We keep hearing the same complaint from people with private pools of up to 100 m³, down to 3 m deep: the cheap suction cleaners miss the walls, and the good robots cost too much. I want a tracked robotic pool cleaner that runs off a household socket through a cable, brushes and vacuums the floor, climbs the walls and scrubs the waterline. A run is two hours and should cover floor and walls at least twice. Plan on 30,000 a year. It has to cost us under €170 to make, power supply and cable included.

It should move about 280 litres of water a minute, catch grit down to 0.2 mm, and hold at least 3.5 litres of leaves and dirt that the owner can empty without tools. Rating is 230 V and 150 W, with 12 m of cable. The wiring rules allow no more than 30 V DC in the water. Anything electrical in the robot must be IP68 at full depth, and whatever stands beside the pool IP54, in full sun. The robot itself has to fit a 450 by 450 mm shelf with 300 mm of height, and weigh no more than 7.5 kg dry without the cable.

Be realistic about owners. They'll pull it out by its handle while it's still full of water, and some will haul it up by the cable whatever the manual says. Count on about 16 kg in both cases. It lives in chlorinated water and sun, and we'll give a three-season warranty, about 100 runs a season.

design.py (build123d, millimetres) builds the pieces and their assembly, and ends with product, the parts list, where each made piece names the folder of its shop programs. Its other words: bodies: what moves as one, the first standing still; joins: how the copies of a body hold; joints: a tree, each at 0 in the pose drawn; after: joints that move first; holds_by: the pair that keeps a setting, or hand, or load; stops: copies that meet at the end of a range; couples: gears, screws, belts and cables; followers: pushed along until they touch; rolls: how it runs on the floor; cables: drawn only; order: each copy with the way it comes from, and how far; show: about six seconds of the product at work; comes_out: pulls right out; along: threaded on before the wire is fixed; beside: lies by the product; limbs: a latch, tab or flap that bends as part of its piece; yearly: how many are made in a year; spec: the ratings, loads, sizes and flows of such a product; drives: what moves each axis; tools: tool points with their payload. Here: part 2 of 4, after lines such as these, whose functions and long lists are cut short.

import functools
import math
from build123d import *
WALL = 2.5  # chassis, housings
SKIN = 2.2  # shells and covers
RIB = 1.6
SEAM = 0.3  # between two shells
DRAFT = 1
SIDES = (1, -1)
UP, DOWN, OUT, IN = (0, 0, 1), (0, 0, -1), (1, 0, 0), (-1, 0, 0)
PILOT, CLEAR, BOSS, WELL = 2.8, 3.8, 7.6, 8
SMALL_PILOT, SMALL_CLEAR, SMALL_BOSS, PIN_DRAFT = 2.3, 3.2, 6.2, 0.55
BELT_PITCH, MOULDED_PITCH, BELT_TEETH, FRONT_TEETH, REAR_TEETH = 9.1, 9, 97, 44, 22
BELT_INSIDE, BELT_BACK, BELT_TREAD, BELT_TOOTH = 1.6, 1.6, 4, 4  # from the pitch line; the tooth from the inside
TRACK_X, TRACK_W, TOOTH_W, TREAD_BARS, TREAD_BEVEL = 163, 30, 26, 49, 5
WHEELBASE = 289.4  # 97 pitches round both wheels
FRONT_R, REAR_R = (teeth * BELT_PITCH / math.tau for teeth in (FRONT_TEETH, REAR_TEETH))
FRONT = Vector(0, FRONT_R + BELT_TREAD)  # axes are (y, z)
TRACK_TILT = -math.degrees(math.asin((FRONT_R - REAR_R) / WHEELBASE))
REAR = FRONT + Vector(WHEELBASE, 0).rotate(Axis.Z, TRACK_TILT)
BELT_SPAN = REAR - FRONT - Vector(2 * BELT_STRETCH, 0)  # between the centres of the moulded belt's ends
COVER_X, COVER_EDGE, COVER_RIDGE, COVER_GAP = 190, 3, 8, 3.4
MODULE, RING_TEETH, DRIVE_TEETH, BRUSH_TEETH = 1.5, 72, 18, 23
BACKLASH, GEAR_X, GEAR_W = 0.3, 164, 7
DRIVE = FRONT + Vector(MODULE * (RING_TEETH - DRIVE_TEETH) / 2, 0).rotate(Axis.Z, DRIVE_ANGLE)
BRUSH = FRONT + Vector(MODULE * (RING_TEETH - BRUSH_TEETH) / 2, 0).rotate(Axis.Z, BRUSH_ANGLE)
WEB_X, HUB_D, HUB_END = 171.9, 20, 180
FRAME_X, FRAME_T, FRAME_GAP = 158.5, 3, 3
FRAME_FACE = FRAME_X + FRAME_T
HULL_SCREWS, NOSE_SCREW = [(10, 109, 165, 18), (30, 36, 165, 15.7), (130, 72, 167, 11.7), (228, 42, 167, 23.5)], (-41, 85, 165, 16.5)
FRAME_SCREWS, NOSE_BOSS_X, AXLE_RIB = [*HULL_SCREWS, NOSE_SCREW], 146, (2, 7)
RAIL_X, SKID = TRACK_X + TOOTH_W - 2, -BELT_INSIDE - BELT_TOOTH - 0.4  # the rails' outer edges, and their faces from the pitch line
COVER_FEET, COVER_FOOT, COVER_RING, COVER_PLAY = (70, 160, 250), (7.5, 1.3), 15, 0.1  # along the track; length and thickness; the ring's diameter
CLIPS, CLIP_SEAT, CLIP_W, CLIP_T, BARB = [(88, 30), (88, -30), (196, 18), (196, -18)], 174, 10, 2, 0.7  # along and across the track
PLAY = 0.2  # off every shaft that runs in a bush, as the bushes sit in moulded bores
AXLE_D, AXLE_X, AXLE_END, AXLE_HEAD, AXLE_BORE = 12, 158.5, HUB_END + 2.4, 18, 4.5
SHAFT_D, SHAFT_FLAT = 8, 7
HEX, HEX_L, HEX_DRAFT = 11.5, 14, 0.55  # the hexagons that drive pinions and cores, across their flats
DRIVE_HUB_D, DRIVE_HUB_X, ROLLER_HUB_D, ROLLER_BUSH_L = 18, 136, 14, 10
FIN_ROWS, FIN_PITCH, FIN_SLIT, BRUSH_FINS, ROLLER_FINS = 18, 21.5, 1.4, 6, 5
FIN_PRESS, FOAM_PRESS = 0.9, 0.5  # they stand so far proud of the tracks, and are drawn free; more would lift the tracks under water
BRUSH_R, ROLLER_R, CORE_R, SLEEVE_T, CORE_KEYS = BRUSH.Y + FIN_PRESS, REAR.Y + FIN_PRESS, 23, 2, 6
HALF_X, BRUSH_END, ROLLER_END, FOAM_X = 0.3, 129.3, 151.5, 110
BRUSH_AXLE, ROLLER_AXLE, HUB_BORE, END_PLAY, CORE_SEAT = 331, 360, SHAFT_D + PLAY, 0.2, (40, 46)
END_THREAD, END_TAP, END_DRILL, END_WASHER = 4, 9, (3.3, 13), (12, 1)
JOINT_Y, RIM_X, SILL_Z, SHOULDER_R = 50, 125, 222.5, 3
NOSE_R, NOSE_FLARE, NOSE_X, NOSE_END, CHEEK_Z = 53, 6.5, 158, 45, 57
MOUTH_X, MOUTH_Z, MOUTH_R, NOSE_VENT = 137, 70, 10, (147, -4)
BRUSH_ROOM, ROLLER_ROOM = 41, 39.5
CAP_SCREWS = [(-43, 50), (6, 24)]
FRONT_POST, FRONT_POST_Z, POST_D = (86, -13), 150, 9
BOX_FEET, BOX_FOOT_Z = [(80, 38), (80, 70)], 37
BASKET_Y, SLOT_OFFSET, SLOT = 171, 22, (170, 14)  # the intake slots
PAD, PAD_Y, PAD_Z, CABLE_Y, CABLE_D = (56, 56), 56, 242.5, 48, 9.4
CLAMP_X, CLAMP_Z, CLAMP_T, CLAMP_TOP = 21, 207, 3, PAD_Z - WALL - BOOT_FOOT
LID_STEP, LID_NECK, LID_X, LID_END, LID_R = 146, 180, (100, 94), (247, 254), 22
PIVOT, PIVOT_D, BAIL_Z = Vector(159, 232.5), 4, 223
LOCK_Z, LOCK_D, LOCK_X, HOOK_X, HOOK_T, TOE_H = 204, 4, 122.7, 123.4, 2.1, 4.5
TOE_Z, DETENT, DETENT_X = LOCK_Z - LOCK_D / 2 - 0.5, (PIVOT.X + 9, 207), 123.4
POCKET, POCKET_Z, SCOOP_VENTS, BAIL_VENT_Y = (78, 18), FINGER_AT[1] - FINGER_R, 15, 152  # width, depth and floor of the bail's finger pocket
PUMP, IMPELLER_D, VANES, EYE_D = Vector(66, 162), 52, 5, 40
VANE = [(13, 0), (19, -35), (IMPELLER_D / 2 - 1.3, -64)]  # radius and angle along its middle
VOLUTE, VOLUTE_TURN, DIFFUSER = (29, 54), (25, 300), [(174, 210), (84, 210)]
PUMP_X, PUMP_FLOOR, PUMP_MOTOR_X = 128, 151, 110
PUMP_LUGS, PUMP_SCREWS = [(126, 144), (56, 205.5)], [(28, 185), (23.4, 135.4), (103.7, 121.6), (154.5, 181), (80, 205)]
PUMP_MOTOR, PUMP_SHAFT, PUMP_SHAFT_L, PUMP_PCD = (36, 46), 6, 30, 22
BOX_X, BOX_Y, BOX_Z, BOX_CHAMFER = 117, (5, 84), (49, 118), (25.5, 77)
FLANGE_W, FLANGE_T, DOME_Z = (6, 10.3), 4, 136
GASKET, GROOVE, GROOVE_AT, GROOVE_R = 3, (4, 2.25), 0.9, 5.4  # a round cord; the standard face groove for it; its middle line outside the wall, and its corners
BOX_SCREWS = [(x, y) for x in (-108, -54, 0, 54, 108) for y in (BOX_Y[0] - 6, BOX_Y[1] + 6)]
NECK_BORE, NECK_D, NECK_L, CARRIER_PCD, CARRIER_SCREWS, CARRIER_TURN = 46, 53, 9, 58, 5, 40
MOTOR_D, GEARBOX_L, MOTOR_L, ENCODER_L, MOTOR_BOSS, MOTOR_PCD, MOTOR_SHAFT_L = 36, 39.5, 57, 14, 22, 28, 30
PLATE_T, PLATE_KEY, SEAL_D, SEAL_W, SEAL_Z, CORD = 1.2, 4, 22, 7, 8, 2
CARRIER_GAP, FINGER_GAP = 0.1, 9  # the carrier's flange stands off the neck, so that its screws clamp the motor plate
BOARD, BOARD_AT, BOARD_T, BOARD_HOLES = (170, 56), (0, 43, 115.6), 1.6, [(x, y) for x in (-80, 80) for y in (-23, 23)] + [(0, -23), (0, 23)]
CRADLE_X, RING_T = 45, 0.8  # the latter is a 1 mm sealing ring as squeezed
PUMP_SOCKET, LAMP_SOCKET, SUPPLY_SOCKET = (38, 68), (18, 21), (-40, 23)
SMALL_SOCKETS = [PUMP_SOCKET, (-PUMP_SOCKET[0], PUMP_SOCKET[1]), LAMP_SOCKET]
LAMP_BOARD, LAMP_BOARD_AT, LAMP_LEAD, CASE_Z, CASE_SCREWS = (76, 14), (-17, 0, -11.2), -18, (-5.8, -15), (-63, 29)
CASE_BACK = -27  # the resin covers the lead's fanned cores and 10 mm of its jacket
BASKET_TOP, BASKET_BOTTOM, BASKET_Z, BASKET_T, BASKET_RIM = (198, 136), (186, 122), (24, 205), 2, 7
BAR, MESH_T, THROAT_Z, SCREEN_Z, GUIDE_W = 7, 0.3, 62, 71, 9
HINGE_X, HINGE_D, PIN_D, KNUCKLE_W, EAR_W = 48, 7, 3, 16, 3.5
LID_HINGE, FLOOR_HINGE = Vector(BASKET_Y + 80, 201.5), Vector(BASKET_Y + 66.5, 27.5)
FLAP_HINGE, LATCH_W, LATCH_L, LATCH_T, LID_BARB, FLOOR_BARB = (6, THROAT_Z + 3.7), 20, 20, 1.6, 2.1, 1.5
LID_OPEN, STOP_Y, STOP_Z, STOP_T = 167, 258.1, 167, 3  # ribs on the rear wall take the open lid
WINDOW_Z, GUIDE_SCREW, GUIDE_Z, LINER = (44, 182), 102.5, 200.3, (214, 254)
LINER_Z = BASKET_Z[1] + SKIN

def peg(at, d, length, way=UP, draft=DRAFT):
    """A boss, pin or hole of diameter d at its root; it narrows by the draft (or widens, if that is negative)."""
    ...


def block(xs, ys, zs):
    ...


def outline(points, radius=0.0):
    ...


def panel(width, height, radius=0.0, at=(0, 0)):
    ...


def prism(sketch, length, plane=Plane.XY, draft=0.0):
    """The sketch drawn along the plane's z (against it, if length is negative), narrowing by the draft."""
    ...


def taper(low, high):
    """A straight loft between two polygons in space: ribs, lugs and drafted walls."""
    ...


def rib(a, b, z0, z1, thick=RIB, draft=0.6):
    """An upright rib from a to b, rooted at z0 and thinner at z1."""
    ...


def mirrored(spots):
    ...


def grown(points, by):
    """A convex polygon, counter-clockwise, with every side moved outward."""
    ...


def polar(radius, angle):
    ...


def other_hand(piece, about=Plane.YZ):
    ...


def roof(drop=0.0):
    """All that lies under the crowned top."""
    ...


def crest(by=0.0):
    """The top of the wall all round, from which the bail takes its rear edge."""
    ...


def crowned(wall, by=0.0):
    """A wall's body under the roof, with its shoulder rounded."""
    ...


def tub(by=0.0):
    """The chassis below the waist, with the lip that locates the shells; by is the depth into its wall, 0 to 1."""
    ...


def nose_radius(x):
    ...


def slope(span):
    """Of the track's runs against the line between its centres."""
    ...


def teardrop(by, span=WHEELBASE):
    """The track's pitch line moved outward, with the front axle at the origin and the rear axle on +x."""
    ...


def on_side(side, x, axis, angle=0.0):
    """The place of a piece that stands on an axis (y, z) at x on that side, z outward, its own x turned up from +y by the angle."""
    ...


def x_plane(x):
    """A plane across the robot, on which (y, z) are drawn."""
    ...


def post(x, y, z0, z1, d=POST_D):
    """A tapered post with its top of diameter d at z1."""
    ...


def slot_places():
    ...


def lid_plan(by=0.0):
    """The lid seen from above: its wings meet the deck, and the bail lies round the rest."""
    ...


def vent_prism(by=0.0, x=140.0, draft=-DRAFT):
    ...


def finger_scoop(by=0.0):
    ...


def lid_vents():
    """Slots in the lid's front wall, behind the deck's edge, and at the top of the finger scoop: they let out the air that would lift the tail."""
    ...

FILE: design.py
def make_lid():
    with BuildPart() as room:
        add(prism(lid_plan(-SKIN), 55, Plane.XY.offset(LINER_Z - 1), 0.55))
        add(roof(SKIN), mode=Mode.INTERSECT)
        add(finger_scoop(SKIN), mode=Mode.SUBTRACT)
    with BuildPart() as lid:
        add(prism(lid_plan(), 55, Plane.XY.offset(LINER_Z), 0.55))
        add(roof(), mode=Mode.INTERSECT)
        add([finger_scoop(), room.part, *lid_vents()], mode=Mode.SUBTRACT)
        add(peg((-110, PIVOT.X, PIVOT.Y), PIVOT_D + 0.3, 220, OUT, 0), mode=Mode.SUBTRACT)
    return lid.part


def bail_body(by=0.0):
    """The bail as a solid, or (by) the room inside it, which is open below."""
    side, low, nose_r = RIM_X - 0.5 - by, BAIL_Z - bool(by), 11.4 - by
    with BuildSketch() as profile:  # the arms' ends are round about the pivot, so that they clear the lid
        with BuildLine():
            start, end = PIVOT + Vector(polar(nose_r + 1, 178)), PIVOT + Vector(0, nose_r + 1)
            ThreePointArc(start, PIVOT + Vector(polar(nose_r + 1, 135)), end)
            Polyline(end, end + Vector(16, 0), (190, 260), (320, 260), (320, low), (start.X - 0.1, low), start)
        make_face()
    with BuildPart() as body:
        add(crowned(crest, by))
        add(prism(profile.sketch, 260, x_plane(-130)), mode=Mode.INTERSECT)
        add(prism(panel(2 * side, 400, 0, (0, 200)), 40, Plane.XY.offset(low - 1), 0.6), mode=Mode.INTERSECT)
        add(prism(lid_plan(0.4 + by), 40, Plane.XY.offset(low - 1), -0.6), mode=Mode.SUBTRACT)
    return body.part


def bail_slits():
    """In the bail's inner wall, ahead of each pivot: they let the air out."""
    under_end = peg((-RIM_X, PIVOT.X, PIVOT.Y), 20, 2 * RIM_X, OUT, 0) + block((-RIM_X, RIM_X), (PIVOT.X - 9.5, PIVOT.X), (BAIL_Z - 1, PIVOT.Y))
    return [prism(panel(7, 4, 0, (side * (LID_X[0] + 1), BAIL_VENT_Y)), 25, Plane.XY.offset(BAIL_Z - 1), DRAFT) & under_end for side in SIDES]


def finger_pocket(by=0.0):
    """The room for the fingertips under the bail's top, level with the floor of the lid's scoop; by moves it into its walls."""
    (width, depth), high = POCKET, 40
    section = panel(width + 2 * by, high + 2 * by, 2 + by, (0, POCKET_Z + high / 2))
    return prism(section, -(depth + 4 + by), Plane.XZ.offset(4 - LID_END[1]), 0.6) & roof(SKIN - by)


def finger_cup():
    """Shuts that pocket off from the hull, so that the pumps draw neither water nor leaves past the basket."""
    (width, depth), low = POCKET, Plane.XY.offset(POCKET_Z - SKIN)
    with BuildPart() as body:
        add(prism(panel(width + 2 * RIB, 2 * (depth + RIB), 2, (0, LID_END[1])), 35, low, -0.6))
        add(roof(SKIN / 2), mode=Mode.INTERSECT)
        add(prism(lid_plan(0.7), 35, low), mode=Mode.SUBTRACT)
    return body.part


def hook_blade(side):
    """The drafted blade from which a hook is cut."""
    return rib((side * HOOK_X, PIVOT.X - 6), (side * HOOK_X, PIVOT.X + 10), BAIL_Z + 1, TOE_Z - TOE_H - 1, HOOK_T)


def make_bail():
    y, sole = PIVOT.X, TOE_Z - TOE_H
    hook = outline([(y - 3, TOE_Z), (y - 3, sole), (y + 7, sole), (y + 8, BAIL_Z + 1), (y + 2.6, BAIL_Z + 1), (y + 2.6, TOE_Z)], 1)
    with BuildPart() as bail:
        add(bail_body())
        add(bail_body(SKIN), mode=Mode.SUBTRACT)
        add(finger_cup())
        add([finger_pocket(), *bail_slits()], mode=Mode.SUBTRACT)
        add([prism(hook, side * RIM_X, x_plane(0)) & hook_blade(side) for side in SIDES])  # folded down, these springy hooks catch under the pump inlets' pegs
        add(peg((-130, PIVOT.X, PIVOT.Y), PIVOT_D - 0.05, 260, OUT, 0), mode=Mode.SUBTRACT)
    return bail.part


# ---- Tracks, wheels and gears ----


def belt_places(count):
    """Evenly spaced places on the moulded belt's pitch line, the first at its nose; each has its x pointing outward."""
    span = BELT_SPAN.length
    turn = 90 + slope(span)
    front, straight = math.radians(180 - turn) * FRONT_R, BELT_SPAN.X
    half = front + straight + math.radians(turn) * REAR_R
    places = []
    for k in range(count):
        run = 2 * half * k / count
        way, run = (1, run) if run <= half else (-1, 2 * half - run)
        if run <= front:
            angle = 180 - math.degrees(run / FRONT_R)
            spot = Vector(polar(FRONT_R, angle))
        elif run <= front + straight:
            angle, spot = turn, Vector(polar(FRONT_R, turn)) + Vector(polar(run - front, slope(span)))
        else:
            angle = math.degrees((half - run) / REAR_R)
            spot = Vector(span, 0) + Vector(polar(REAR_R, angle))
        places.append(Location((spot.X, way * spot.Y), way * angle))
    return places


def make_track():
    """The tread's bars are bevelled toward the outer edge."""
    root, tip, foot = -BELT_INSIDE + 0.5, -BELT_INSIDE - BELT_TOOTH, BELT_BACK - 0.5
    sections = [[(foot, -2.7, z), (top, -half, z), (top, half, z), (foot, 2.7, z)]
                for z, top, half in ((0, BELT_TREAD, 1.5), (TRACK_W - TREAD_BEVEL, BELT_TREAD, 1.5), (TRACK_W, BELT_BACK + 0.4, 2.3))]
    with BuildPart() as track:
        with BuildSketch():
            add(teardrop(BELT_BACK, BELT_SPAN.length))
            add(teardrop(-BELT_INSIDE, BELT_SPAN.length), mode=Mode.SUBTRACT)
        extrude(amount=TRACK_W)
        with Locations(*belt_places(TREAD_BARS)):
            add(Solid.make_loft([Wire.make_polygon(section) for section in sections], ruled=True))
        with BuildSketch():
            with Locations(*belt_places(BELT_TEETH)):
                Polygon((tip, -1.2), (root, -2.3), (root, 2.3), (tip, 1.2), align=None)
        extrude(amount=TOOTH_W)
    return track.part


def toothed_rim(radius, teeth, length):
    """A wheel for the belt, with a gap on its x axis; it narrows outward by the draft."""
    def rim(z, less):
        top, bottom, edges = radius - BELT_INSIDE - less, radius - BELT_INSIDE - BELT_TOOTH - 0.3 - less, []
        wide, narrow, step = math.degrees((2.6 + less) / top), math.degrees((1.5 + less) / bottom), 360 / teeth
        for k in range(teeth):
            a, b, c, d, e, f = ((*polar(r, k * step + t), z) for r, t in ((top, -wide), (bottom, -narrow), (bottom, narrow), (top, wide), (top, step / 2), (top, step - wide)))
            edges += [Edge.make_line(a, b), Edge.make_line(b, c), Edge.make_line(c, d), Edge.make_three_point_arc(d, e, f)]
        return Wire(edges)
    return Solid.make_loft([rim(0, 0), rim(length, length * 0.0095)], ruled=True)


def gear(teeth, addendum=1.0, dedendum=1.25, backlash=BACKLASH / 2):
    """Involute teeth of 20 degrees, one on the x axis."""
    pitch = MODULE * teeth / 2
    base, tip, root = pitch * math.cos(math.radians(20)), pitch + addendum * MODULE, pitch - dedendum * MODULE

    def involute(r):
        pressure = math.acos(min(base / r, 1))
        return math.tan(pressure) - pressure

    def half(r):
        return math.degrees((math.pi * MODULE / 2 - backlash) / (2 * pitch) + involute(pitch) - involute(r))

    start, edges = max(base, root), []
    for k in range(teeth):
        at = 360 * k / teeth
        for way in SIDES:
            edges.append(Edge.make_three_point_arc(*(polar(r, at + way * half(r)) for r in (start, (start + tip) / 2, tip))))
            if root < base:
                edges.append(Edge.make_line(polar(root, at + way * half(base)), polar(base, at + way * half(base))))
        edges += [Edge.make_line(polar(tip, at - half(tip)), polar(tip, at + half(tip))),
                  Edge.make_line(polar(root, at + half(start)), polar(root, at + 360 / teeth - half(start)))]
    return Sketch([Face(Wire.combine(edges)[0])])


def flat_bore(d, flat, z0, z1):
    """A hole for a shaft of diameter d that is flat thick across its flat, which looks along x."""
    return peg((0, 0, z0), d, z1 - z0, UP, 0) - block((flat - d / 2, d), (-d, d), (z0 - 1, z1 + 1))


def shaft_socket(d, flat, bottom, mouth, seat=6.0):
    """A blind hole for such a shaft: a straight seat at its bottom, and draft from there to its mouth."""
    way = math.copysign(1, mouth - bottom)
    with BuildSketch() as section:
        Circle(d / 2)
        if flat < d:
            split(bisect_by=Plane.YZ.offset(flat - d / 2), keep=Keep.BOTTOM)
    step = Plane.XY.offset(bottom + way * seat)
    return prism(section.sketch, -way * seat, step) + prism(section.sketch, mouth - step.origin.Z, step, -0.7)


def hex_peg(across, z0, z1, draft=HEX_DRAFT):
    """A hexagon with a corner on the x axis, which narrows from z0 to z1 by the draft."""
    with BuildSketch() as section:
        RegularPolygon(across / 2, 6, major_radius=False)
    return prism(section.sketch, z1 - z0, Plane.XY.offset(z0), draft)


def hex_socket(across, mouth, bottom):
    """The hole for such a hexagon, with a lead-in."""
    return [hex_peg(across, mouth, bottom), hex_peg(across + 1, mouth, mouth + math.copysign(0.8, bottom - mouth), 45)]


def roller_hub(core_end):
    """What a brush pinion or rear wheel carries on its inner face: a thrust collar, a journal for the frame's bush, and the hexagon that turns the core."""
    root = core_end + HALF_X - GEAR_X
    return [peg((0, 0, 0), ROLLER_HUB_D + 4, 1.2, DOWN, 0), peg((0, 0, 0), ROLLER_HUB_D - PLAY / 2, -root, DOWN, HEX_DRAFT), hex_peg(HEX, root, root - HEX_L)]


def hub_ends(axle, core_end):
    """z of the inner and the outer end of the hub on that axle."""
    return core_end + HALF_X - HEX_L - GEAR_X, axle / 2 - END_PLAY - GEAR_X


def hub_bore(axle, core_end):
    """It is drilled after moulding, so that it has no draft; a lead-in takes the axle."""
    tip, end = hub_ends(axle, core_end)
    return [peg((0, 0, tip), HUB_BORE, end - tip, UP, 0), peg((0, 0, tip), HUB_BORE + 1, 0.6, UP, 45)]


def spokes(count, r0, r1, z0, z1, thick=RIB):
    return [rib(polar(r0, 360 * k / count), polar(r1, 360 * k / count), z0, z1, thick) for k in range(count)]


def make_front_wheel():
    """Belt teeth outside, a ring gear inside; z = 0 is its inner face."""
    width, web, hub = TOOTH_W - 1, WEB_X - GEAR_X, HUB_END - GEAR_X
    inside = FRONT_R - BELT_INSIDE - BELT_TOOTH - 2.5
    with BuildPart() as wheel:
        add(toothed_rim(FRONT_R, FRONT_TEETH, width))
        add(peg((0, 0, web + WALL), 2 * inside - 0.6, width, UP, -0.6), mode=Mode.SUBTRACT)
        extrude(gear(RING_TEETH, 1.25, 0.75, -BACKLASH / 2), amount=web, dir=UP, mode=Mode.SUBTRACT)
        add([peg((0, 0, web), HUB_D, web - 1, DOWN), peg((0, 0, web), HUB_D, hub - web)])
        add(spokes(11, HUB_D / 2 - 1, inside + 0.8, web + 1, hub - 0.5))
        Cylinder((AXLE_D + 2) / 2 - 0.025, 2 * width, mode=Mode.SUBTRACT)
        with PolarLocations(26, 11, 180 / 11):
            Cylinder(3, 2 * width, mode=Mode.SUBTRACT)  # let water and grit out
    return wheel.part


def make_rear_wheel():
    """z = 0 is its inner face."""
    width, hub = TOOTH_W - 1, hub_ends(ROLLER_AXLE, ROLLER_END)[1]
    inside = REAR_R - BELT_INSIDE - BELT_TOOTH - 2.5
    with BuildPart() as wheel:
        add(toothed_rim(REAR_R, REAR_TEETH, width))
        add(peg((0, 0, WALL), 2 * inside - 0.6, width, UP, -0.6), mode=Mode.SUBTRACT)
        add([peg((0, 0, 0), ROLLER_HUB_D + 0.4, hub, UP, 0.6), *roller_hub(ROLLER_END)])
        add(spokes(6, SHAFT_D / 2 + 2, inside + 0.8, WALL - 1, hub - 0.5))
        add(hub_bore(ROLLER_AXLE, ROLLER_END), mode=Mode.SUBTRACT)
    return wheel.part


def driver_bore(z0, z1):
    """A slip fit on the motor's shaft, so that no pressing force goes through the gearbox."""
    return flat_bore(SHAFT_D + 0.05, SHAFT_FLAT + 0.05, z0, z1)


def make_pinion_driver():
    """A steel hexagon on the flat of the motor's shaft, captive between the flat's shoulder and the pinion; it spreads the torque over six faces."""
    length = BOX_X + MOTOR_SHAFT_L - DRIVE_HUB_X
    with BuildPart() as driver:
        add(hexagon(HEX, 0, length))
        add(driver_bore(0, length), mode=Mode.SUBTRACT)
    return driver.part


def make_drive_pinion():
    """Its long hub runs in the side frame, and sits on the driver with play enough to leave the motor's shaft free; z = 0 is the teeth's inner face."""
    hub, seat = GEAR_X - DRIVE_HUB_X, BOX_X + MOTOR_SHAFT_L + 0.3 - GEAR_X
    with BuildPart() as pinion:
        extrude(gear(DRIVE_TEETH), amount=GEAR_W, dir=UP)
        add([peg((0, 0, 0), DRIVE_HUB_D + 4, 1.2, DOWN, 0), peg((0, 0, 0), DRIVE_HUB_D - PLAY / 2, hub, DOWN, HEX_DRAFT)])
        add([*hex_socket(HEX + 0.45, -hub, seat), peg((0, 0, seat + WALL), DRIVE_HUB_D - 6, GEAR_W - seat, UP, -DRAFT), peg((0, 0, 2), 17, GEAR_W, UP, -DRAFT)],
            mode=Mode.SUBTRACT)
    return pinion.part


def make_brush_pinion():
    """The axle's washer and screw lie sunk in its face; z = 0 is the teeth's inner face."""
    with BuildPart() as pinion:
        extrude(gear(BRUSH_TEETH), amount=GEAR_W, dir=UP)
        add(peg((0, 0, WALL), MODULE * (BRUSH_TEETH - 5.5), GEAR_W, UP, -DRAFT), mode=Mode.SUBTRACT)
        add(roller_hub(MOUTH_X))
        add([peg((0, 0, hub_ends(BRUSH_AXLE, MOUTH_X)[1]), END_WASHER[0] + 1.5, WALL, UP, -DRAFT), *hub_bore(BRUSH_AXLE, MOUTH_X)], mode=Mode.SUBTRACT)
    return pinion.part


def through_axle(length):
    """Drawn bar, tapped at both ends; z = 0 is one end."""
    with BuildPart() as axle:
        Cylinder(SHAFT_D / 2, length, align=(Align.CENTER, Align.CENTER, Align.MIN))
        chamfer(axle.edges().filter_by(GeomType.CIRCLE), 0.5)
        for z, way in ((0, UP), (length, DOWN)):
            add([peg((0, 0, z), END_THREAD, END_TAP, way, 0), peg((0, 0, z), *END_DRILL, way, 0)], mode=Mode.SUBTRACT)
    return axle.part


def make_brush_axle():
    return through_axle(BRUSH_AXLE)


def make_roller_axle():
    return through_axle(ROLLER_AXLE)


def make_wheel_axle():
    """A headed sleeve, screwed into the side frame's socket."""
    length, shank = HUB_END + 0.4 - AXLE_X, (AXLE_D - PLAY) / 2
    with BuildPart() as axle:
        with BuildSketch(Plane.XZ):
            Polygon((AXLE_BORE / 2, 0), (shank - 0.5, 0), (shank, 0.5), (shank, length), (AXLE_HEAD / 2, length),
                    (AXLE_HEAD / 2, length + 2), (AXLE_BORE / 2, length + 2), align=None)
        revolve(axis=Axis.Z)
    return axle.part


def frame_bushes():
    """Axis, bore and length of the bushes in a side frame."""
    return [(BRUSH, ROLLER_HUB_D, ROLLER_BUSH_L), (REAR, ROLLER_HUB_D, ROLLER_BUSH_L), (DRIVE, DRIVE_HUB_D, 12)]


@functools.cache
def make_left_frame():
    """The plate behind a track, with the rails that carry the belt between its wheels."""
    plane, rail = Plane(on_side(1, FRAME_X, FRONT, TRACK_TILT)), RAIL_X - FRAME_X
    with BuildPart() as rails:
        add(prism(teardrop(SKID), rail, Plane.XY, 0.6))
        add(prism(teardrop(SKID - 2.6), rail, Plane.XY, -0.6), mode=Mode.SUBTRACT)
        add(prism(panel(WHEELBASE - FRONT_R - REAR_R - 4, 200, 0, ((WHEELBASE + FRONT_R - REAR_R) / 2, 0)), rail, Plane.XY, 0.6), mode=Mode.INTERSECT)
        add([rib((x, -w), (x, w), 1, 14, 2) for x, w in ((70, 49), (110, 44.5), (160, 39), (212, 33.5), (250, 29))] + [rib((70, 0), (250, 0), 1, 9, 2)])
    with BuildPart() as frame:
        add(prism(teardrop(-FRAME_GAP), FRAME_T, plane))
        add(plane.location * rails.part)
        for y, z, x, _ in FRAME_SCREWS:
            add(peg((FRAME_FACE, y, z), BOSS + 5, x + 2 - FRAME_FACE, OUT))
            add([peg((x, y, z), BOSS + 0.3, 9, IN, -DRAFT), peg((x, y, z), CLEAR, 3, OUT, 0), peg((x + 2, y, z), WELL, 9, OUT, -DRAFT)], mode=Mode.SUBTRACT)
        for axis, bore, length in frame_bushes():
            add(peg((FRAME_X, axis.X, axis.Y), bore + 7, length - 1 - FRAME_T, IN))
            add(peg((FRAME_FACE, axis.X, axis.Y), bore + 1.95, length, IN, 0), mode=Mode.SUBTRACT)
        add([peg((FRAME_X, FRONT.X, FRONT.Y), AXLE_D + 7, GEAR_X - 0.3 - FRAME_X, OUT), peg((FRAME_X, FRONT.X, FRONT.Y), AXLE_D + 7, WALL, IN),
             peg((FRAME_X, FRONT.X, FRONT.Y), 9.5, 15.5, IN)])
        # Ribs keep the front axle square against the track's pull: to the two upper screws, and to the pinion's boss
        for spot, short in ((NOSE_SCREW[:2], BOSS / 2 + 1.2), (HULL_SCREWS[0][:2], BOSS / 2 + 1.2), (DRIVE, DRIVE_HUB_D / 2 + 2.5)):
            way = (Vector(spot) - FRONT).normalized()
            add(x_plane(0) * rib(FRONT + way * 3, Vector(spot) - way * short, FRAME_X + 1, FRAME_X - AXLE_RIB[1], AXLE_RIB[0]))
        add([peg((AXLE_X, FRONT.X, FRONT.Y), AXLE_D - PLAY + 0.1, 6, OUT, 0), peg((AXLE_X, FRONT.X, FRONT.Y), 3.5, 16, IN, PIN_DRAFT)], mode=Mode.SUBTRACT)
        for along, across in CLIPS:  # hollow towers, in which the cover's clips catch
            add(prism(panel(CLIP_W + 8, 12, 2, (along, across)), CLIP_SEAT + 2 - FRAME_X, plane, DRAFT))
            add(prism(panel(CLIP_W + 4, 8, 1, (along, across)), CLIP_SEAT - FRAME_X, plane, DRAFT), mode=Mode.SUBTRACT)
            add(prism(panel(CLIP_W + 0.8, CLIP_T + 1.4, 0, (along, across - math.copysign(0.6, across))), 30, plane), mode=Mode.SUBTRACT)
        fender = [(190, 72), (190, 69), (REAR.X - ROLLER_ROOM - 3, 69), (REAR.X - ROLLER_ROOM - 3, 16), (REAR.X - ROLLER_ROOM, 16), (REAR.X - ROLLER_ROOM, 72)]
        add(prism(outline(fender), -22, x_plane(FRAME_X), 0.6) - tub(-0.25))  # fills the corner between hull and track
        add([peg((FRAME_X, y, z), SMALL_CLEAR, FRAME_T, OUT, 0) for y, z in CAP_SCREWS], mode=Mode.SUBTRACT)
    return frame.part


def make_right_frame():
    return other_hand(make_left_frame())


def cap_body(by=0.0):
    inner, outer = MOUTH_X + 0.6 + by, FRAME_X + bool(by)
    with BuildPart() as body:
        with BuildSketch(Plane.XY.offset(FRONT.Y)):
            with BuildLine():
                Spline(*[(x, by - nose_radius(x)) for x in (inner, (inner + outer) / 2, outer)])
                Polyline((outer, by - nose_radius(outer)), (outer, 0), (inner, 0), (inner, by - nose_radius(inner)))
            make_face()
        revolve(axis=Axis((0, 0, FRONT.Y), OUT))
        top, back = CHEEK_Z - SEAM - by, BRUSH.X + BRUSH_ROOM - 2 - by
        add(prism(outline([(-70, top), (-70, 0), (back, 0), (back, 44 - by / 4), (back - 6 + by / 3, top)]), -24, x_plane(FRAME_X + 1.5), DRAFT), mode=Mode.INTERSECT)
    return body.part


@functools.cache
def make_left_cap():
    """Closes the nose's cheek round the brush's shaft."""
    with BuildPart() as cap:
        add(cap_body())
        add(cap_body(SKIN), mode=Mode.SUBTRACT)
        add([peg((FRAME_X, y, z), SMALL_BOSS, FRAME_X - MOUTH_X - 2, IN, -0.6) for y, z in CAP_SCREWS])
        add([peg((FRAME_X, y, z), SMALL_PILOT + 0.1, 18, IN, PIN_DRAFT) for y, z in CAP_SCREWS], mode=Mode.SUBTRACT)
        add(peg((MOUTH_X, BRUSH.X, BRUSH.Y), ROLLER_HUB_D + 1.5, 5, OUT, 0), mode=Mode.SUBTRACT)
    return cap.part


def make_right_cap():
    return other_hand(make_left_cap())


def cover_body(by=0.0):
    """Four shallow facets that meet in a ridge between the axles."""
    edge, ridge = teardrop(-COVER_GAP - by).face().outer_wire(), []
    for curve in edge.edges():
        points = [curve @ t for t in (0, 0.5, 1)]
        points = [((0 if p.X < WHEELBASE / 2 else WHEELBASE) * 0.98 + p.X * 0.02, p.Y * 0.02, COVER_RIDGE - by) for p in points]
        ridge.append(Edge.make_line(points[0], points[2]) if curve.geom_type == GeomType.LINE else Edge.make_three_point_arc(*points))
    return Solid.make_loft([Pos(0, 0, -bool(by)) * edge, Pos(0, 0, COVER_EDGE - by) * edge, Wire(ridge)], ruled=True)


def make_side_cover():
    """The same on both sides; z = 0 is its inner edge. Its clips hold it down on the front axle's head and the frame's rails, clear of the wheels."""
    catch, (length, thick), tilt = CLIP_SEAT - COVER_X - 0.05, COVER_FOOT, math.radians(TRACK_TILT)
    root = COVER_RIDGE - 1.5
    with BuildPart() as cover:
        add(cover_body())
        add(cover_body(2), mode=Mode.SUBTRACT)
        high = root + COVER_X - AXLE_END - COVER_PLAY  # a ring round the axle's screw, and feet on the rails
        add(peg((0, 0, root), COVER_RING, high, DOWN, PIN_DRAFT) - peg((0, 0, root), COVER_RING - 2 * thick, high, DOWN, -PIN_DRAFT))
        for along in COVER_FEET:
            edge = (FRONT_R + SKID + along * math.sin(tilt)) / math.cos(tilt) - 0.5
            add([rib((along, side * edge), (along, side * (edge - length)), COVER_EDGE - 0.2, RAIL_X + COVER_PLAY - COVER_X, thick) for side in SIDES])
        for along, across in CLIPS:  # barbs with a 55 degree back: they hold 75 N, and a blade prises the cover off
            way, middle = math.copysign(1, across), abs(across)
            barb = CLIP_T / 2 + BARB + 0.1
            shape = [(-CLIP_T / 2 - 0.2, 4.3), (0.05 - CLIP_T / 2, catch - 4), (0.2, catch - 4), (barb, catch - 1), (barb, catch - 0.55),
                     (CLIP_T / 2, catch), (CLIP_T / 2, -2),
                     (barb, 0), (barb + 0.05, 4.3)]
            add(taper(*([(along + end * (CLIP_W / 2 + (z - catch) * 0.01), way * (middle + y), z) for y, z in shape] for end in SIDES)))
    return cover.part


# ---- Brush and rear roller ----


def core(end, hub_end):
    """Half a roller's core, drafted both ways from its web. It rides on the hub's hexagon, and on the axle at its seat; z is the distance from the robot's middle."""
    middle, half, (inner, outer) = (HALF_X + end) / 2, (end - HALF_X) / 2, CORE_SEAT
    with BuildPart() as part:
        for way in (UP, DOWN):
            add(peg((0, 0, middle), 2 * CORE_R + 0.8, half, way, 0.6))
            add(peg((0, 0, middle + way[2] * WALL / 2), 2 * CORE_R - 6, half, way, -0.75), mode=Mode.SUBTRACT)
            add(spokes(CORE_KEYS, SHAFT_D / 2 + 1.5, CORE_R + 1.5, middle, middle + way[2] * (half - 2), 2.8))
        add([peg((0, 0, middle), SHAFT_D + 6, half, DOWN, HEX_DRAFT), hex_peg(HEX + 5.5, middle, hub_end)])
        add([*hex_socket(HEX + PLAY, hub_end, middle), peg((0, 0, inner), HUB_BORE, outer - inner, UP, 0)], mode=Mode.SUBTRACT)
        add([peg((0, 0, outer), HUB_BORE, middle - outer, UP, -DRAFT), peg((0, 0, inner), HUB_BORE, inner, DOWN, -0.7)], mode=Mode.SUBTRACT)
    return part.part


def make_brush_core():
    return core(BRUSH_END, MOUTH_X)


def make_roller_core():
    return core(ROLLER_END, ROLLER_END)


def key_ways(z0, z1):
    """Their flanks slope, so that they find the core's keys."""
    groove = outline([(CORE_R - 1, -2.5), (CORE_R + 1.5, -1.2), (CORE_R + 1.5, 1.2), (CORE_R - 1, 2.5)])
    return [Rot(0, 0, 360 * k / CORE_KEYS) * prism(groove, z1 - z0, Plane.XY.offset(z0)) for k in range(CORE_KEYS)]


def finned_skin(radius, fins):
    """A sleeve with rows of slit fins; z is the distance from the robot's middle."""
    length, sleeve = fins * FIN_PITCH, CORE_R + SLEEVE_T
    tip = radius - sleeve - 1
    slit = [(0, -FIN_SLIT / 3), (tip - 2.5, -FIN_SLIT / 2), (tip - 0.8, -FIN_SLIT), (tip + 0.2, -2 * FIN_SLIT)]  # it rounds the fins' corners
    with BuildPart() as skin:
        with BuildSketch(Plane.XY.offset(HALF_X)):
            Circle(sleeve)
            with PolarLocations(0, FIN_ROWS):
                Polygon((sleeve - 1, -2), (sleeve + 2.5, -1.1), (radius, -0.6), (radius, 0.6), (sleeve + 2.5, 1.1), (sleeve - 1, 2), align=None)
        extrude(amount=length)
        with BuildSketch(Plane.XZ):
            with Locations(*[(sleeve + 1, HALF_X + k * FIN_PITCH) for k in range(fins + 1)]):
                Polygon(*slit, *[(r, -z) for r, z in slit[::-1]], align=None)
        revolve(axis=Axis.Z, mode=Mode.SUBTRACT)
        add([peg((0, 0, 0), 2 * CORE_R - 0.4, length + 1, UP, 0), *key_ways(0, length + 1)], mode=Mode.SUBTRACT)
    return skin.part


def make_brush_skin():
    return finned_skin(BRUSH_R, BRUSH_FINS)


def make_roller_skin():
    return finned_skin(ROLLER_R, ROLLER_FINS)


def make_foam_ring():
    """Open-cell foam, which soaks full and grips wet tiles at the roller's outer end."""
    with BuildPart() as foam:
        add(peg((0, 0, FOAM_X), 2 * (REAR.Y + FOAM_PRESS), ROLLER_END - 2 - FOAM_X, UP, 0))
        fillet(foam.edges().filter_by(GeomType.CIRCLE), 3)
        add([peg((0, 0, 0), 2 * CORE_R - 0.8, ROLLER_END, UP, 0), *key_ways(0, ROLLER_END)], mode=Mode.SUBTRACT)
    return foam.part


# ---- Sealed drive unit ----


def box_plan(by=0.0, radius=6.0):
    """The top of the box's wall, moved outward by one size or by (along, across)."""
    along, across = by if isinstance(by, tuple) else (by, by)
    return panel(2 * (BOX_X + along), BOX_Y[1] - BOX_Y[0] + 2 * across, radius, (0, sum(BOX_Y) / 2))


def groove_plan(by=0.0):
    """The middle line of the gasket's groove, moved outward."""
    return box_plan(GROOVE_AT + by, GROOVE_R + by)


def box_section(by=0.0):
    (front, back), (low, top), (y, z) = BOX_Y, BOX_Z, BOX_CHAMFER
    return prism(outline(grown([(front - 0.1, top + 10), (front + 0.5, z), (y, low), (back - 0.7, low), (back + 0.1, top + 10)], -by), 6 - by), 300, x_plane(-150))


def carrier_spots():
    return [polar(CARRIER_PCD / 2, CARRIER_TURN + 360 * k / CARRIER_SCREWS) for k in range(CARRIER_SCREWS)]

def make_drive_box():
    top, under = BOX_Z[1], BOX_Z[1] - FLANGE_T
    with BuildPart() as neck:  # for a motor and its seal carrier, on the end wall
        add([peg((0, 0, -1), NECK_D + 0.3, NECK_L + 1), *(peg((x, y, -1), SMALL_BOSS + 0.3, NECK_L + 1) for x, y in carrier_spots())])
        add([peg((0, 0, 0), NECK_BORE, NECK_L, UP, 0), peg((0, 0, NECK_L), NECK_BORE + 1.5 * CORD, 1.35 * CORD, DOWN, 0)], mode=Mode.SUBTRACT)
        add([peg((x, y, NECK_L), SMALL_PILOT, NECK_L - 1, DOWN, 0) for x, y in carrier_spots()], mode=Mode.SUBTRACT)
        add([block((side * 20, side * (NECK_BORE / 2 + 1)), (-PLATE_KEY / 2, PLATE_KEY / 2), (-0.5, PLATE_T - 0.1)) for side in SIDES])  # keys for the motor plate
    with BuildPart() as box:
        add(box_section())
        add(prism(box_plan(0, 2), top - 40, Plane.XY.offset(40)), mode=Mode.INTERSECT)
        add(prism(box_plan(FLANGE_W), -FLANGE_T, Plane.XY.offset(top), DRAFT))
        add([peg((x, y, under), BOSS, 8.5, DOWN) for x, y in BOX_SCREWS])
        add([rib((x, y), (x, y + math.copysign(7, sum(BOX_Y) / 2 - y)), under + 1, under - 8) for x, y in BOX_SCREWS])
        add([peg((x, y, BOX_Z[0] + 1), BOSS + 0.4, BOX_Z[0] + 1 - BOX_FOOT_Z, DOWN) for x, y in mirrored(BOX_FEET)])
        left = on_side(1, BOX_X, DRIVE) * neck.part
        add([left, other_hand(left)])
        add(box_section(WALL) & prism(box_plan((-WALL, 2), 4), -80, Plane.XY.offset(top + 1), 0.6), mode=Mode.SUBTRACT)
        add([rib((side * CRADLE_X, 0), (side * CRADLE_X, 90), BOX_Z[0], DRIVE.Y - 8, 2) & box_section(WALL / 2) for side in SIDES])  # catch the motors in a knock
        add(peg((-BOX_X, DRIVE.X, DRIVE.Y), MOTOR_D + 1, 2 * BOX_X, OUT, 0), mode=Mode.SUBTRACT)
        add(prism(groove_plan(GROOVE[0] / 2) - groove_plan(-GROOVE[0] / 2), -GROOVE[1], Plane.XY.offset(top)), mode=Mode.SUBTRACT)
        add([peg((x, y, top), PILOT + 0.1, 11, DOWN, PIN_DRAFT) for x, y in BOX_SCREWS], mode=Mode.SUBTRACT)
        add([peg((x, y, BOX_FOOT_Z), PILOT + 0.1, 11.5, UP, PIN_DRAFT) for x, y in mirrored(BOX_FEET)], mode=Mode.SUBTRACT)
    return box.part


def make_box_gasket():
    """An endless round cord of 50 Shore A, soft enough for the lid to squeeze it between its screws; it is drawn free."""
    path = groove_plan().face().outer_wire()
    with BuildPart() as gasket:
        with BuildSketch(Plane(path @ 0, z_dir=path % 0)):
            Circle(GASKET / 2)
        sweep(path=path)
    return gasket.part


def board_places():
    return [(BOARD_AT[0] + x, BOARD_AT[1] + y) for x, y in BOARD_HOLES]


def clamp_posts():
    return [(side * CLAMP_X, CABLE_Y) for side in SIDES]


def make_box_lid():
    seat, inside = BOX_Z[1], DOME_Z - WALL
    with BuildPart() as lid:
        add(prism(box_plan(FLANGE_W), 3, Plane.XY.offset(seat)))
        add(prism(box_plan(-1.5), DOME_Z - seat, Plane.XY.offset(seat), 2))
        fillet(lid.faces().sort_by(Axis.Z)[-1].edges(), 4)
        add(prism(box_plan(-WALL - 0.3, 4), -2, Plane.XY.offset(seat), 5))  # a lip that locates it
        add(prism(box_plan(-4.2, 3), inside - seat + 2, Plane.XY.offset(seat - 2), 2), mode=Mode.SUBTRACT)
        add([peg((x, y, BOARD_AT[2]), SMALL_BOSS, inside + 1 - BOARD_AT[2], UP, -0.6) for x, y in board_places()])
        for x, y in clamp_posts():  # hollow posts for the cable's clamp, closed under their screws, with a rib to the rear wall
            add([post(x, y, DOME_Z - 1, CLAMP_Z, POST_D), rib((x, y + 3), (x, BOX_Y[1] - 3.5), inside + 1, inside - 6, 2)])
            add([post(x, y, inside - 7, CLAMP_Z - 14, POST_D - 3.4), peg((x, y, CLAMP_Z), PILOT + 0.1, 11.5, DOWN, PIN_DRAFT)], mode=Mode.SUBTRACT)
        add([peg((x, y, BOARD_AT[2]), SMALL_PILOT + 0.1, inside - BOARD_AT[2], UP, PIN_DRAFT) for x, y in board_places()], mode=Mode.SUBTRACT)
        add([peg((x, y, seat), CLEAR, 3, UP, 0) for x, y in BOX_SCREWS], mode=Mode.SUBTRACT)
        add([peg((x, y, inside), 12.2, WALL, UP, 0) for x, y in SMALL_SOCKETS] + [peg((*SUPPLY_SOCKET, inside), 16.2, WALL, UP, 0)], mode=Mode.SUBTRACT)
    return lid.part


def make_motor_plate():
    with BuildPart() as plate:
        with BuildSketch():
            Circle(NECK_BORE / 2 - 0.15)
            Circle(MOTOR_BOSS / 2 + 0.05, mode=Mode.SUBTRACT)
            with PolarLocations(MOTOR_PCD / 2, 4, 45):
                Circle(SMALL_CLEAR / 2, mode=Mode.SUBTRACT)
            with PolarLocations(NECK_BORE / 2, 2):
                RectangleRounded(6.6, PLATE_KEY + 0.3, 0.6, mode=Mode.SUBTRACT)
        extrude(amount=PLATE_T)
    return plate.part


def make_seal_carrier():
    """Its spigot clamps the motor plate on its keys and takes the O-ring; its boss holds the lip seal.
    Four fingers reach between the motor's screws and centre the gearbox's boss on the seal. z = 0 is the box's end wall."""
    spigot, under, mouth = NECK_BORE / 2 - 0.1, NECK_L + CARRIER_GAP, SEAL_Z + SEAL_W + 0.3
    flange, pilot, floor = under + WALL, MOTOR_BOSS / 2 + 0.02, SEAL_Z - WALL
    with BuildPart() as carrier:
        with BuildSketch(Plane.XZ):
            Polygon((spigot - 2.3, PLATE_T), (spigot - 0.6, PLATE_T), (spigot, PLATE_T + 1.5), (spigot, under), (NECK_D / 2, under), (NECK_D / 2, flange),
                    (SEAL_D / 2 + 2.6, flange), (SEAL_D / 2 + 2.4, mouth), (SEAL_D / 2 + 0.3, mouth), (SEAL_D / 2 - 0.04, mouth - 0.8), (SEAL_D / 2 - 0.04, SEAL_Z),
                    (SHAFT_D / 2 + 1, SEAL_Z), (SHAFT_D / 2 + 1, floor), (pilot, floor), (pilot, PLATE_T + 0.4), (pilot + 0.3, PLATE_T + 0.1),
                    (SEAL_D / 2 + 2.3, PLATE_T + 0.1), (SEAL_D / 2 + 2.6, under), (spigot - 2.6, under), align=None)
        revolve(axis=Axis.Z)
        add([Rot(0, 0, 90 * k) * prism(panel(9, FINGER_GAP, 0, (MOTOR_PCD / 2 - 1, 0)), -floor, Plane.XY.offset(floor), -DRAFT) for k in range(4)], mode=Mode.SUBTRACT)
        with BuildSketch(Plane.XY.offset(under)):
            with PolarLocations(CARRIER_PCD / 2, CARRIER_SCREWS):
                Circle(4)
                Circle(SMALL_CLEAR / 2, mode=Mode.SUBTRACT)
        extrude(amount=WALL)
    return carrier.part


def make_main_board():
    with BuildPart() as board:
        with BuildSketch():
            RectangleRounded(*BOARD, 2)
            with Locations(*BOARD_HOLES):
                Circle(SMALL_CLEAR / 2, mode=Mode.SUBTRACT)
        extrude(amount=BOARD_T)
    return board.part


# ---- Mode lights and switch, potted behind the window ----


def make_lamp_board():
    with BuildPart() as board:
        with BuildSketch():
            RectangleRounded(*LAMP_BOARD, 1)
        extrude(amount=BOARD_T)
    return board.part


def lamp_plan(by):
    return panel(LAMP_BOARD[0] + 2 * by, LAMP_BOARD[1] + 2 * by, 1 + max(by, 0), LAMP_BOARD_AT[:2])


def make_lamp_case():
    front, back = CASE_Z
    with BuildPart() as case:
        add([prism(lamp_plan(2.2), end - back, Plane.XY.offset(back), DRAFT) for end in (front, CASE_BACK)])
        with BuildSketch(Plane.XY.offset(back)):
            SlotCenterPoint((sum(CASE_SCREWS) / 2, 0), (CASE_SCREWS[1], 0), 8)
            with Locations(*[(x, 0) for x in CASE_SCREWS]):
                Circle(SMALL_CLEAR / 2, mode=Mode.SUBTRACT)
        extrude(amount=2)
        add([prism(lamp_plan(0.46), LAMP_BOARD_AT[2] + BOARD_T - CASE_BACK, Plane.XY.offset(CASE_BACK), DRAFT),
             prism(lamp_plan(-0.7), front - 1.6 - back, Plane.XY.offset(back))], mode=Mode.SUBTRACT)
    return case.part


def make_potting():
    with BuildPart() as resin:
        add(prism(lamp_plan(0.46), LAMP_BOARD_AT[2] - CASE_BACK, Plane.XY.offset(CASE_BACK), DRAFT))
    return resin.part


# ---- Pumps ----


def volute(angle, by=0.0):
    share = (angle - VOLUTE_TURN[0]) / (VOLUTE_TURN[1] - VOLUTE_TURN[0])
    return PUMP + Vector(polar(VOLUTE[0] + (VOLUTE[1] - VOLUTE[0]) * share + by, angle))


def pump_outline(x, by, tongue=False):
    """The spiral and the chamber behind the louvres, moved outward; the room inside keeps the tongue between the two."""
    (tip_y, top), (front, _) = DIFFUSER
    start, end = VOLUTE_TURN[0] if tongue else 60 + 2.4 * by, VOLUTE_TURN[1]
    spiral = [volute(start + (end - start) * k / 10, by) for k in range(11)]
    corners = [spiral[-1], (tip_y + 0.4 * by - 3, top - 3 - by), (tip_y + 1.4 * by - 3, top + by), (front - by, top + by)]
    edges = [Edge.make_spline(spiral)]
    if tongue:
        back = [volute(angle, SKIN - by) for angle in (61 + by, 43, start)]
        edges += [*Wire.make_polygon([*corners, back[0]], close=False).edges(), Edge.make_three_point_arc(*back), Edge.make_line(back[-1], spiral[0])]
    else:
        edges += Wire.make_polygon([*corners, spiral[0]], close=False).edges()
    return x_plane(x) * Wire(edges)


def pump_body(x0, x1, by, tongue=False):
    return Solid.make_loft([pump_outline(x0, by, tongue), pump_outline(x1, by - abs(x1 - x0) * 0.012, tongue)], ruled=True)


@functools.cache
def make_left_casing():
    floor = PUMP_FLOOR - WALL
    with BuildPart() as casing:
        add(pump_body(PUMP_X, PUMP_FLOOR, SKIN))
        chamfer(casing.faces().sort_by(Axis.X)[-1].edges(), 1.2)  # clears the hull's corner
        add([peg((PUMP_X, y, z), SMALL_BOSS + 0.4, PUMP_FLOOR - PUMP_X, OUT, 0.6) for y, z in PUMP_SCREWS])
        for spot, reach in zip(PUMP_LUGS, ((-7, 7), (1.4, -7))):
            add([peg((PUMP_X, *spot), BOSS + 0.4, PUMP_FLOOR - PUMP_X, OUT, 0.6), x_plane(0) * rib(spot, Vector(spot) + Vector(reach), PUMP_X, PUMP_FLOOR, 3)])
            add(peg((PUMP_X, *spot), CLEAR + 0.4, PUMP_FLOOR - PUMP_X, OUT, PIN_DRAFT), mode=Mode.SUBTRACT)
        add(pump_body(PUMP_X, floor, 0, True), mode=Mode.SUBTRACT)
        add(vent_prism(-1.2, floor) - peg((floor - 1, PUMP.X, PUMP.Y), 2 * VOLUTE[0] + 12, 40, OUT, 0), mode=Mode.SUBTRACT)
        add([peg((PUMP_X, y, z), SMALL_PILOT + 0.1, 20, OUT, PIN_DRAFT) for y, z in PUMP_SCREWS], mode=Mode.SUBTRACT)
    return casing.part


def make_right_casing():
    return other_hand(make_left_casing())


def pump_bolts():
    return [polar(PUMP_PCD / 2, angle) for angle in (0, 120, 240)]


@functools.cache
def make_left_inlet():
    """Closes the volute; three struts carry the motor in front of the eye. A peg locks the bail's hook, and a cone behind the hook keeps the bail folded."""
    face, plate = PUMP_X - WALL, PUMP_MOTOR_X + WALL
    lead_in = Location((LOCK_X, PIVOT.X, LOCK_Z - 1), (0, 35, 0)) * block((-5, 0), (-5, 5), (0, 8))
    with BuildPart() as inlet:
        add(pump_body(PUMP_X, face, SKIN))
        add([peg((PUMP_X, y, z), SMALL_BOSS + 1, WALL, IN, 0) for y, z in PUMP_SCREWS])
        add([peg((PUMP_X, y, z), SMALL_CLEAR, WALL, IN, 0) for y, z in PUMP_SCREWS] + [peg((PUMP_X, PUMP.X, PUMP.Y), EYE_D, WALL, IN, 0)], mode=Mode.SUBTRACT)
        add([peg((face, PIVOT.X, LOCK_Z), LOCK_D, face - LOCK_X, IN) - lead_in, peg((face, *DETENT), 4.4, face - DETENT_X, IN, 40)])
        add(peg((PUMP_MOTOR_X, PUMP.X, PUMP.Y), PUMP_MOTOR[0] - 2, WALL, OUT, 0))
        strut = [(13, plate - 0.5), (16.5, PUMP_MOTOR_X + 0.5), (EYE_D / 2 + 8, face + 0.5), (EYE_D / 2 + 0.3, face + 0.5)]
        for angle in (60, 180, 300):
            add(on_side(1, 0, PUMP, angle) * taper(*([(r, way * (1.5 - (x - PUMP_MOTOR_X) * 0.015), x) for r, x in strut] for way in SIDES)))
        add([peg((PUMP_MOTOR_X, PUMP.X + y, PUMP.Y + z), 3.4, WALL, OUT, 0) for y, z in pump_bolts()], mode=Mode.SUBTRACT)
        add(peg((PUMP_MOTOR_X, PUMP.X, PUMP.Y), 12.1, WALL, OUT, 0), mode=Mode.SUBTRACT)
    return inlet.part


def make_right_inlet():
    return other_hand(make_left_inlet())


@functools.cache
def make_left_impeller():
    """Backward-curved vanes on a disc; z = 0 is the inlet's inner face."""
    back, seat = PUMP_FLOOR - WALL - 1 - PUMP_X, PUMP_MOTOR_X + PUMP_SHAFT_L - PUMP_X
    with BuildSketch() as vanes:
        with PolarLocations(0, VANES):
            SlotArc(Edge.make_three_point_arc(*(polar(*spot) for spot in VANE)), 2.1)
    with BuildPart() as impeller:
        add([peg((0, 0, back), IMPELLER_D, WALL, DOWN, 0), peg((0, 0, back), PUMP_SHAFT + 6.5, back + 2, DOWN)])
        add(prism(vanes.sketch, 2 - back, Plane.XY.offset(back - 1), 0.7))
        add([shaft_socket(PUMP_SHAFT + 0.1, PUMP_SHAFT - 0.5, seat, -2), peg((0, 0, seat), 3.3, WALL, UP, 0), peg((0, 0, seat + WALL), 7, 6, UP, -DRAFT)], mode=Mode.SUBTRACT)
    return impeller.part


def make_right_impeller():
    return other_hand(make_left_impeller(), Plane.XZ)


# ---- Filter basket ----


def basket_half(way, z):
    """Half the basket's outer width (way 0) or length (way 1) at height z."""
    share = (z - BASKET_Z[0]) / (BASKET_Z[1] - BASKET_Z[0])
    return (BASKET_BOTTOM[way] + (BASKET_TOP[way] - BASKET_BOTTOM[way]) * share) / 2


def basket_body(by=0.0):
    ends = (BASKET_Z[0] - bool(by), BASKET_Z[1] + bool(by))
    return Solid.make_loft([(Pos(0, BASKET_Y, z) * panel(2 * (basket_half(0, z) - by), 2 * (basket_half(1, z) - by), 7 - by)).face().outer_wire() for z in ends], ruled=True)


def wall_plane(way, side):
    """On the inside of a wall that faces along x (way 0) or y (way 1), at the basket's foot; y runs up it, and z outward."""
    out = Vector(side * (1 - way), side * way, 0)
    lean = (BASKET_TOP[way] - BASKET_BOTTOM[way]) / 2 / (BASKET_Z[1] - BASKET_Z[0])
    return Plane(Vector(0, BASKET_Y, BASKET_Z[0]) + out * (BASKET_BOTTOM[way] / 2 - BASKET_T), Vector(UP).cross(out), out - Vector(0, 0, lean))


def panes(half_width, z0, z1, columns, rows):
    """Windows between bars, in a wall whose half width is a function of the height."""
    found, rise = [], (z1 - z0 + BAR) / rows
    for row in range(rows):
        for column in range(columns):
            corners = []
            for end, z in ((0, z0 + row * rise), (1, z0 + row * rise), (1, z0 + (row + 1) * rise - BAR), (0, z0 + (row + 1) * rise - BAR)):
                step = (2 * half_width(z) + BAR) / columns
                corners.append((-half_width(z) + (column + end) * step - end * BAR, z))
            found.append(outline(corners, 3))
    return found


def basket_windows(way, side, length=BASKET_T + 2):
    """They are drawn square to the basket, as the slides that form them move."""
    out = Vector(side * (1 - way), side * way, 0)
    plane = Plane(Vector(0, BASKET_Y, 0) + out * (BASKET_BOTTOM[way] / 2 - 4), Vector(UP).cross(out), out)
    return [prism(pane, length + 9, plane) for pane in panes(lambda z: basket_half(1 - way, z) - 12, *WINDOW_Z, 2 + way, 3)]


def mesh_corners(way):
    low, top = WINDOW_Z[0] - 4, WINDOW_Z[1] + 4
    return [(end * (basket_half(1 - way, z) - 8), z - BASKET_Z[0]) for end, z in ((-1, low), (1, low), (1, top), (-1, top))]


def mesh(corners):
    with BuildPart() as cloth:
        with BuildSketch() as shape:
            Polygon(*corners, align=None)
            fillet(shape.vertices(), 2)
        extrude(amount=MESH_T)
    return cloth.part


def make_end_mesh():
    return mesh(mesh_corners(0))


def make_long_mesh():
    return mesh(mesh_corners(1))


def ear_places():
    """x of the inner face of each ear that stands beside a hinge's knuckle, and the way that it runs from there."""
    return [(side * HINGE_X + way * (KNUCKLE_W / 2 + 0.3), way) for side in SIDES for way in SIDES]


def eye(axis, root, x0, x1, d=HINGE_D):
    """A lug round a hinge's pin, which grows from the line root."""
    toward = (Vector(root[0]) + Vector(root[1])) / 2 - axis
    across = toward.normalized().cross(Vector(UP)) * (d / 2)
    first, second = sorted(map(Vector, root), key=lambda p: -p.dot(across))
    with BuildSketch() as lug:
        with BuildLine():
            ThreePointArc(axis + across, axis - toward.normalized() * (d / 2), axis - across)
            Polyline(axis - across, second, first, axis + across)
        make_face()
    return prism(lug.sketch, x1 - x0, x_plane(x0))


def pin_hole(axis, d):
    return [peg((side * (HINGE_X - 13), axis.X, axis.Y), d, 26, (side, 0, 0), 0) for side in SIDES]


def guide_notch(side):
    return prism(panel(20, GUIDE_W + 0.4, 0, (side * 100, BASKET_Y)), 6, Plane.XY.offset(GUIDE_Z), -DRAFT)


def lid_stop(x):
    """A rib down the rear wall, deepest where the open lid's back lies on it."""
    wall = BASKET_Y + basket_half(1, WINDOW_Z[0]) - BASKET_T - 1
    shape = [(wall, WINDOW_Z[0] - 3), (wall + 5, WINDOW_Z[0] - 2), (STOP_Y - 4.5, STOP_Z - 40), (STOP_Y + 0.8, STOP_Z - 4), (STOP_Y - 2.2, STOP_Z + 8),
             (LID_HINGE.X - 7, LID_HINGE.Y - 4), (LID_HINGE.X - 7.2, BASKET_Z[1] - 1), (wall, BASKET_Z[1] - 1)]
    return taper(*([(x + side * (STOP_T / 2 - (y - wall) * 0.011), y, z) for y, z in shape] for side in SIDES)) - basket_body(BASKET_T)


def make_basket():
    top, rim_y = BASKET_Z[1], BASKET_TOP[1] / 2 + BASKET_RIM
    with BuildPart() as basket:
        add(basket_body())
        add(prism(panel(BASKET_TOP[0] + 2 * BASKET_RIM, 2 * rim_y, 12, (0, BASKET_Y)), -WALL, Plane.XY.offset(top)))
        add(rib((-LATCH_W / 2 - 2, BASKET_Y - rim_y + 1.1), (LATCH_W / 2 + 2, BASKET_Y - rim_y + 1.1), top - 1, top - LATCH_L, 2.2))  # the lid's catch
        for axis in (LID_HINGE, FLOOR_HINGE):
            wall = BASKET_Y + basket_half(1, axis.Y) - 1
            add([eye(axis, [(wall, axis.Y - HINGE_D / 2 - 0.15 * (axis is LID_HINGE)), (wall, axis.Y + HINGE_D / 2 + 0.1 * (axis is FLOOR_HINGE))], x, x + way * EAR_W)
                 for x, way in ear_places()])
            add(pin_hole(axis, PIN_D - 0.08), mode=Mode.SUBTRACT)
        for side in SIDES:  # seats for the screen's guides
            add([peg((side * GUIDE_SCREW, BASKET_Y, top - 1), SMALL_BOSS + 0.4, 14, DOWN),
                 rib((side * 98, BASKET_Y), (side * GUIDE_SCREW, BASKET_Y), top - 1, top - 14.5, 2.4)])
            add([guide_notch(side), peg((side * GUIDE_SCREW, BASKET_Y, top), SMALL_PILOT, 16, DOWN, 0)], mode=Mode.SUBTRACT)
        add(basket_body(BASKET_T), mode=Mode.SUBTRACT)
        add([window for way in (0, 1) for side in SIDES for window in basket_windows(way, side)], mode=Mode.SUBTRACT)
        add([lid_stop(side * HINGE_X) for side in SIDES])
        add([wall_plane(way, side).location * mesh(mesh_corners(way)) for way in (0, 1) for side in SIDES], mode=Mode.SUBTRACT)
    return basket.part


def make_screen_guide():
    """A channel down the basket's end wall, hung from the rim; y = 0 is its middle."""
    def wall(z):
        return basket_half(0, z) - BASKET_T - 0.05

    def channel(xs, half, zs, lean):
        return taper(*([(wall(z) - x, y * (half + x * lean), z + end * x * lean) for x, y in ((xs[0], -1), (xs[0], 1), (xs[1], 1), (xs[1], -1))]
                       for z, end in zip(zs, (-1, 1))))

    top, low = BASKET_Z[1] - 0.3, SCREEN_Z - 2
    with BuildPart() as guide:
        add(channel((0, 8), GUIDE_W / 2, (low, top), -0.012))
        add(channel((2, 9), 2, (SCREEN_Z, top + 1), 0.012), mode=Mode.SUBTRACT)
        add(prism(panel(GUIDE_W - 0.6, 2.06, 0, (0, GUIDE_Z + 1.01)), GUIDE_SCREW + 4.5 - wall(top), x_plane(wall(top) - 1), PIN_DRAFT))
        add(peg((GUIDE_SCREW, 0, GUIDE_Z - 1), SMALL_CLEAR, 4, UP, 0), mode=Mode.SUBTRACT)
    return guide.part


def screen_half(z):
    return basket_half(0, z) - BASKET_T - 2.5


def screen_corners(by=0.0):
    return [(end * (screen_half(z) - by), z) for end, z in ((-1, SCREEN_Z + by), (1, SCREEN_Z + by), (1, BASKET_Z[1] - 0.5 - by), (-1, BASKET_Z[1] - 0.5 - by))]


def make_screen_mesh():
    return mesh(screen_corners(6))


def make_screen():
    """The middle screen's frame, moulded round its mesh; its y is the height."""
    with BuildPart() as screen:
        with BuildSketch():
            add(outline(screen_corners(), 2))
            add(panes(lambda z: screen_half(z) - 10, SCREEN_Z + 10, BASKET_Z[1] - 12, 4, 2), mode=Mode.SUBTRACT)
        extrude(amount=1.5, both=True)
        add(Pos(0, 0, -MESH_T / 2) * make_screen_mesh(), mode=Mode.SUBTRACT)
    return screen.part


def latch(y, root, way, barb):
    """A springy arm whose inner face stands at y, with a barb toward +y; it runs up (way 1) or down from the root."""
    seat = root + way * (LATCH_L + 0.1)
    shape = [(y - LATCH_T - 0.15, root - way), (y - 0.12, root - way), (y + 0.1, seat), (y + barb, seat), (y + barb, seat + way * 0.6), (y - 0.4, seat + way * 5),
             (y - LATCH_T + 0.15, seat + way * 5)]
    return taper(*([(end * (LATCH_W / 2 - way * (z - root) * 0.012), y, z) for y, z in shape] for end in SIDES))


LID_LATCH_Y, FLOOR_LATCH_Y = BASKET_Y - BASKET_TOP[1] / 2 - BASKET_RIM - 0.3, BASKET_Y - basket_half(1, WINDOW_Z[0]) - 0.2


def flap_axis(way):
    return Vector(BASKET_Y + way * FLAP_HINGE[0], FLAP_HINGE[1])


def make_basket_floor():
    """It swings down to empty the basket, and carries the two throats."""
    top, under = BASKET_Z[0], BASKET_Z[0] - 2
    with BuildPart() as floor:
        add(prism(panel(*BASKET_BOTTOM, 7, (0, BASKET_Y)) + panel(LATCH_W + 10, 8, 2, (0, FLOOR_LATCH_Y + 1)), 2, Plane.XY.offset(under)))
        add([prism(panel(SLOT[0] + 4.8, SLOT[1] + 4.8, 4, at), THROAT_Z - under, Plane.XY.offset(under), 0.6) for at in slot_places()])
        add(rib((-SLOT[0] / 2 - 4, BASKET_Y), (SLOT[0] / 2 + 4, BASKET_Y), top - 1, SCREEN_Z - 2.4, 2.6))
        ears = [eye(flap_axis(way), [(flap_axis(way).X + end * 4.2, THROAT_Z - 4) for end in SIDES], -80, 80, HINGE_D - 1) for way in SIDES]
        profile = block((-80, 80), (BASKET_Y - 14, BASKET_Y + 14), (under, THROAT_Z - 3)) + ears
        add([rib((x + end * 1.35, BASKET_Y - 15), (x + end * 1.35, BASKET_Y + 15), top - 1, THROAT_Z + 8, EAR_W + 0.1) & profile for x, end in ear_places()])
        add([hole for way in SIDES for hole in pin_hole(flap_axis(way), PIN_D - 0.08)], mode=Mode.SUBTRACT)
        for side in SIDES:
            xs = side * HINGE_X - KNUCKLE_W / 2, side * HINGE_X + KNUCKLE_W / 2
            add([block(xs, (FLOOR_HINGE.X - 7, FLOOR_HINGE.X + 3.8), (under, top - 0.2)),
                 eye(FLOOR_HINGE, [(FLOOR_HINGE.X - 3.7, top - 1), (FLOOR_HINGE.X + 3.7, top - 1)], *xs)])
        add(pin_hole(FLOOR_HINGE, PIN_D + 0.25), mode=Mode.SUBTRACT)
        add([prism(panel(SLOT[0] + 0.8, SLOT[1] + 0.8, 2, at), THROAT_Z - under, Plane.XY.offset(under), 0.6) for at in slot_places()], mode=Mode.SUBTRACT)
        add(block((-LATCH_W / 2, LATCH_W / 2), (FLOOR_LATCH_Y - 0.12, FLOOR_LATCH_Y + 2), (under, top)), mode=Mode.SUBTRACT)
        add(latch(FLOOR_LATCH_Y, top, 1, FLOOR_BARB))
    return floor.part
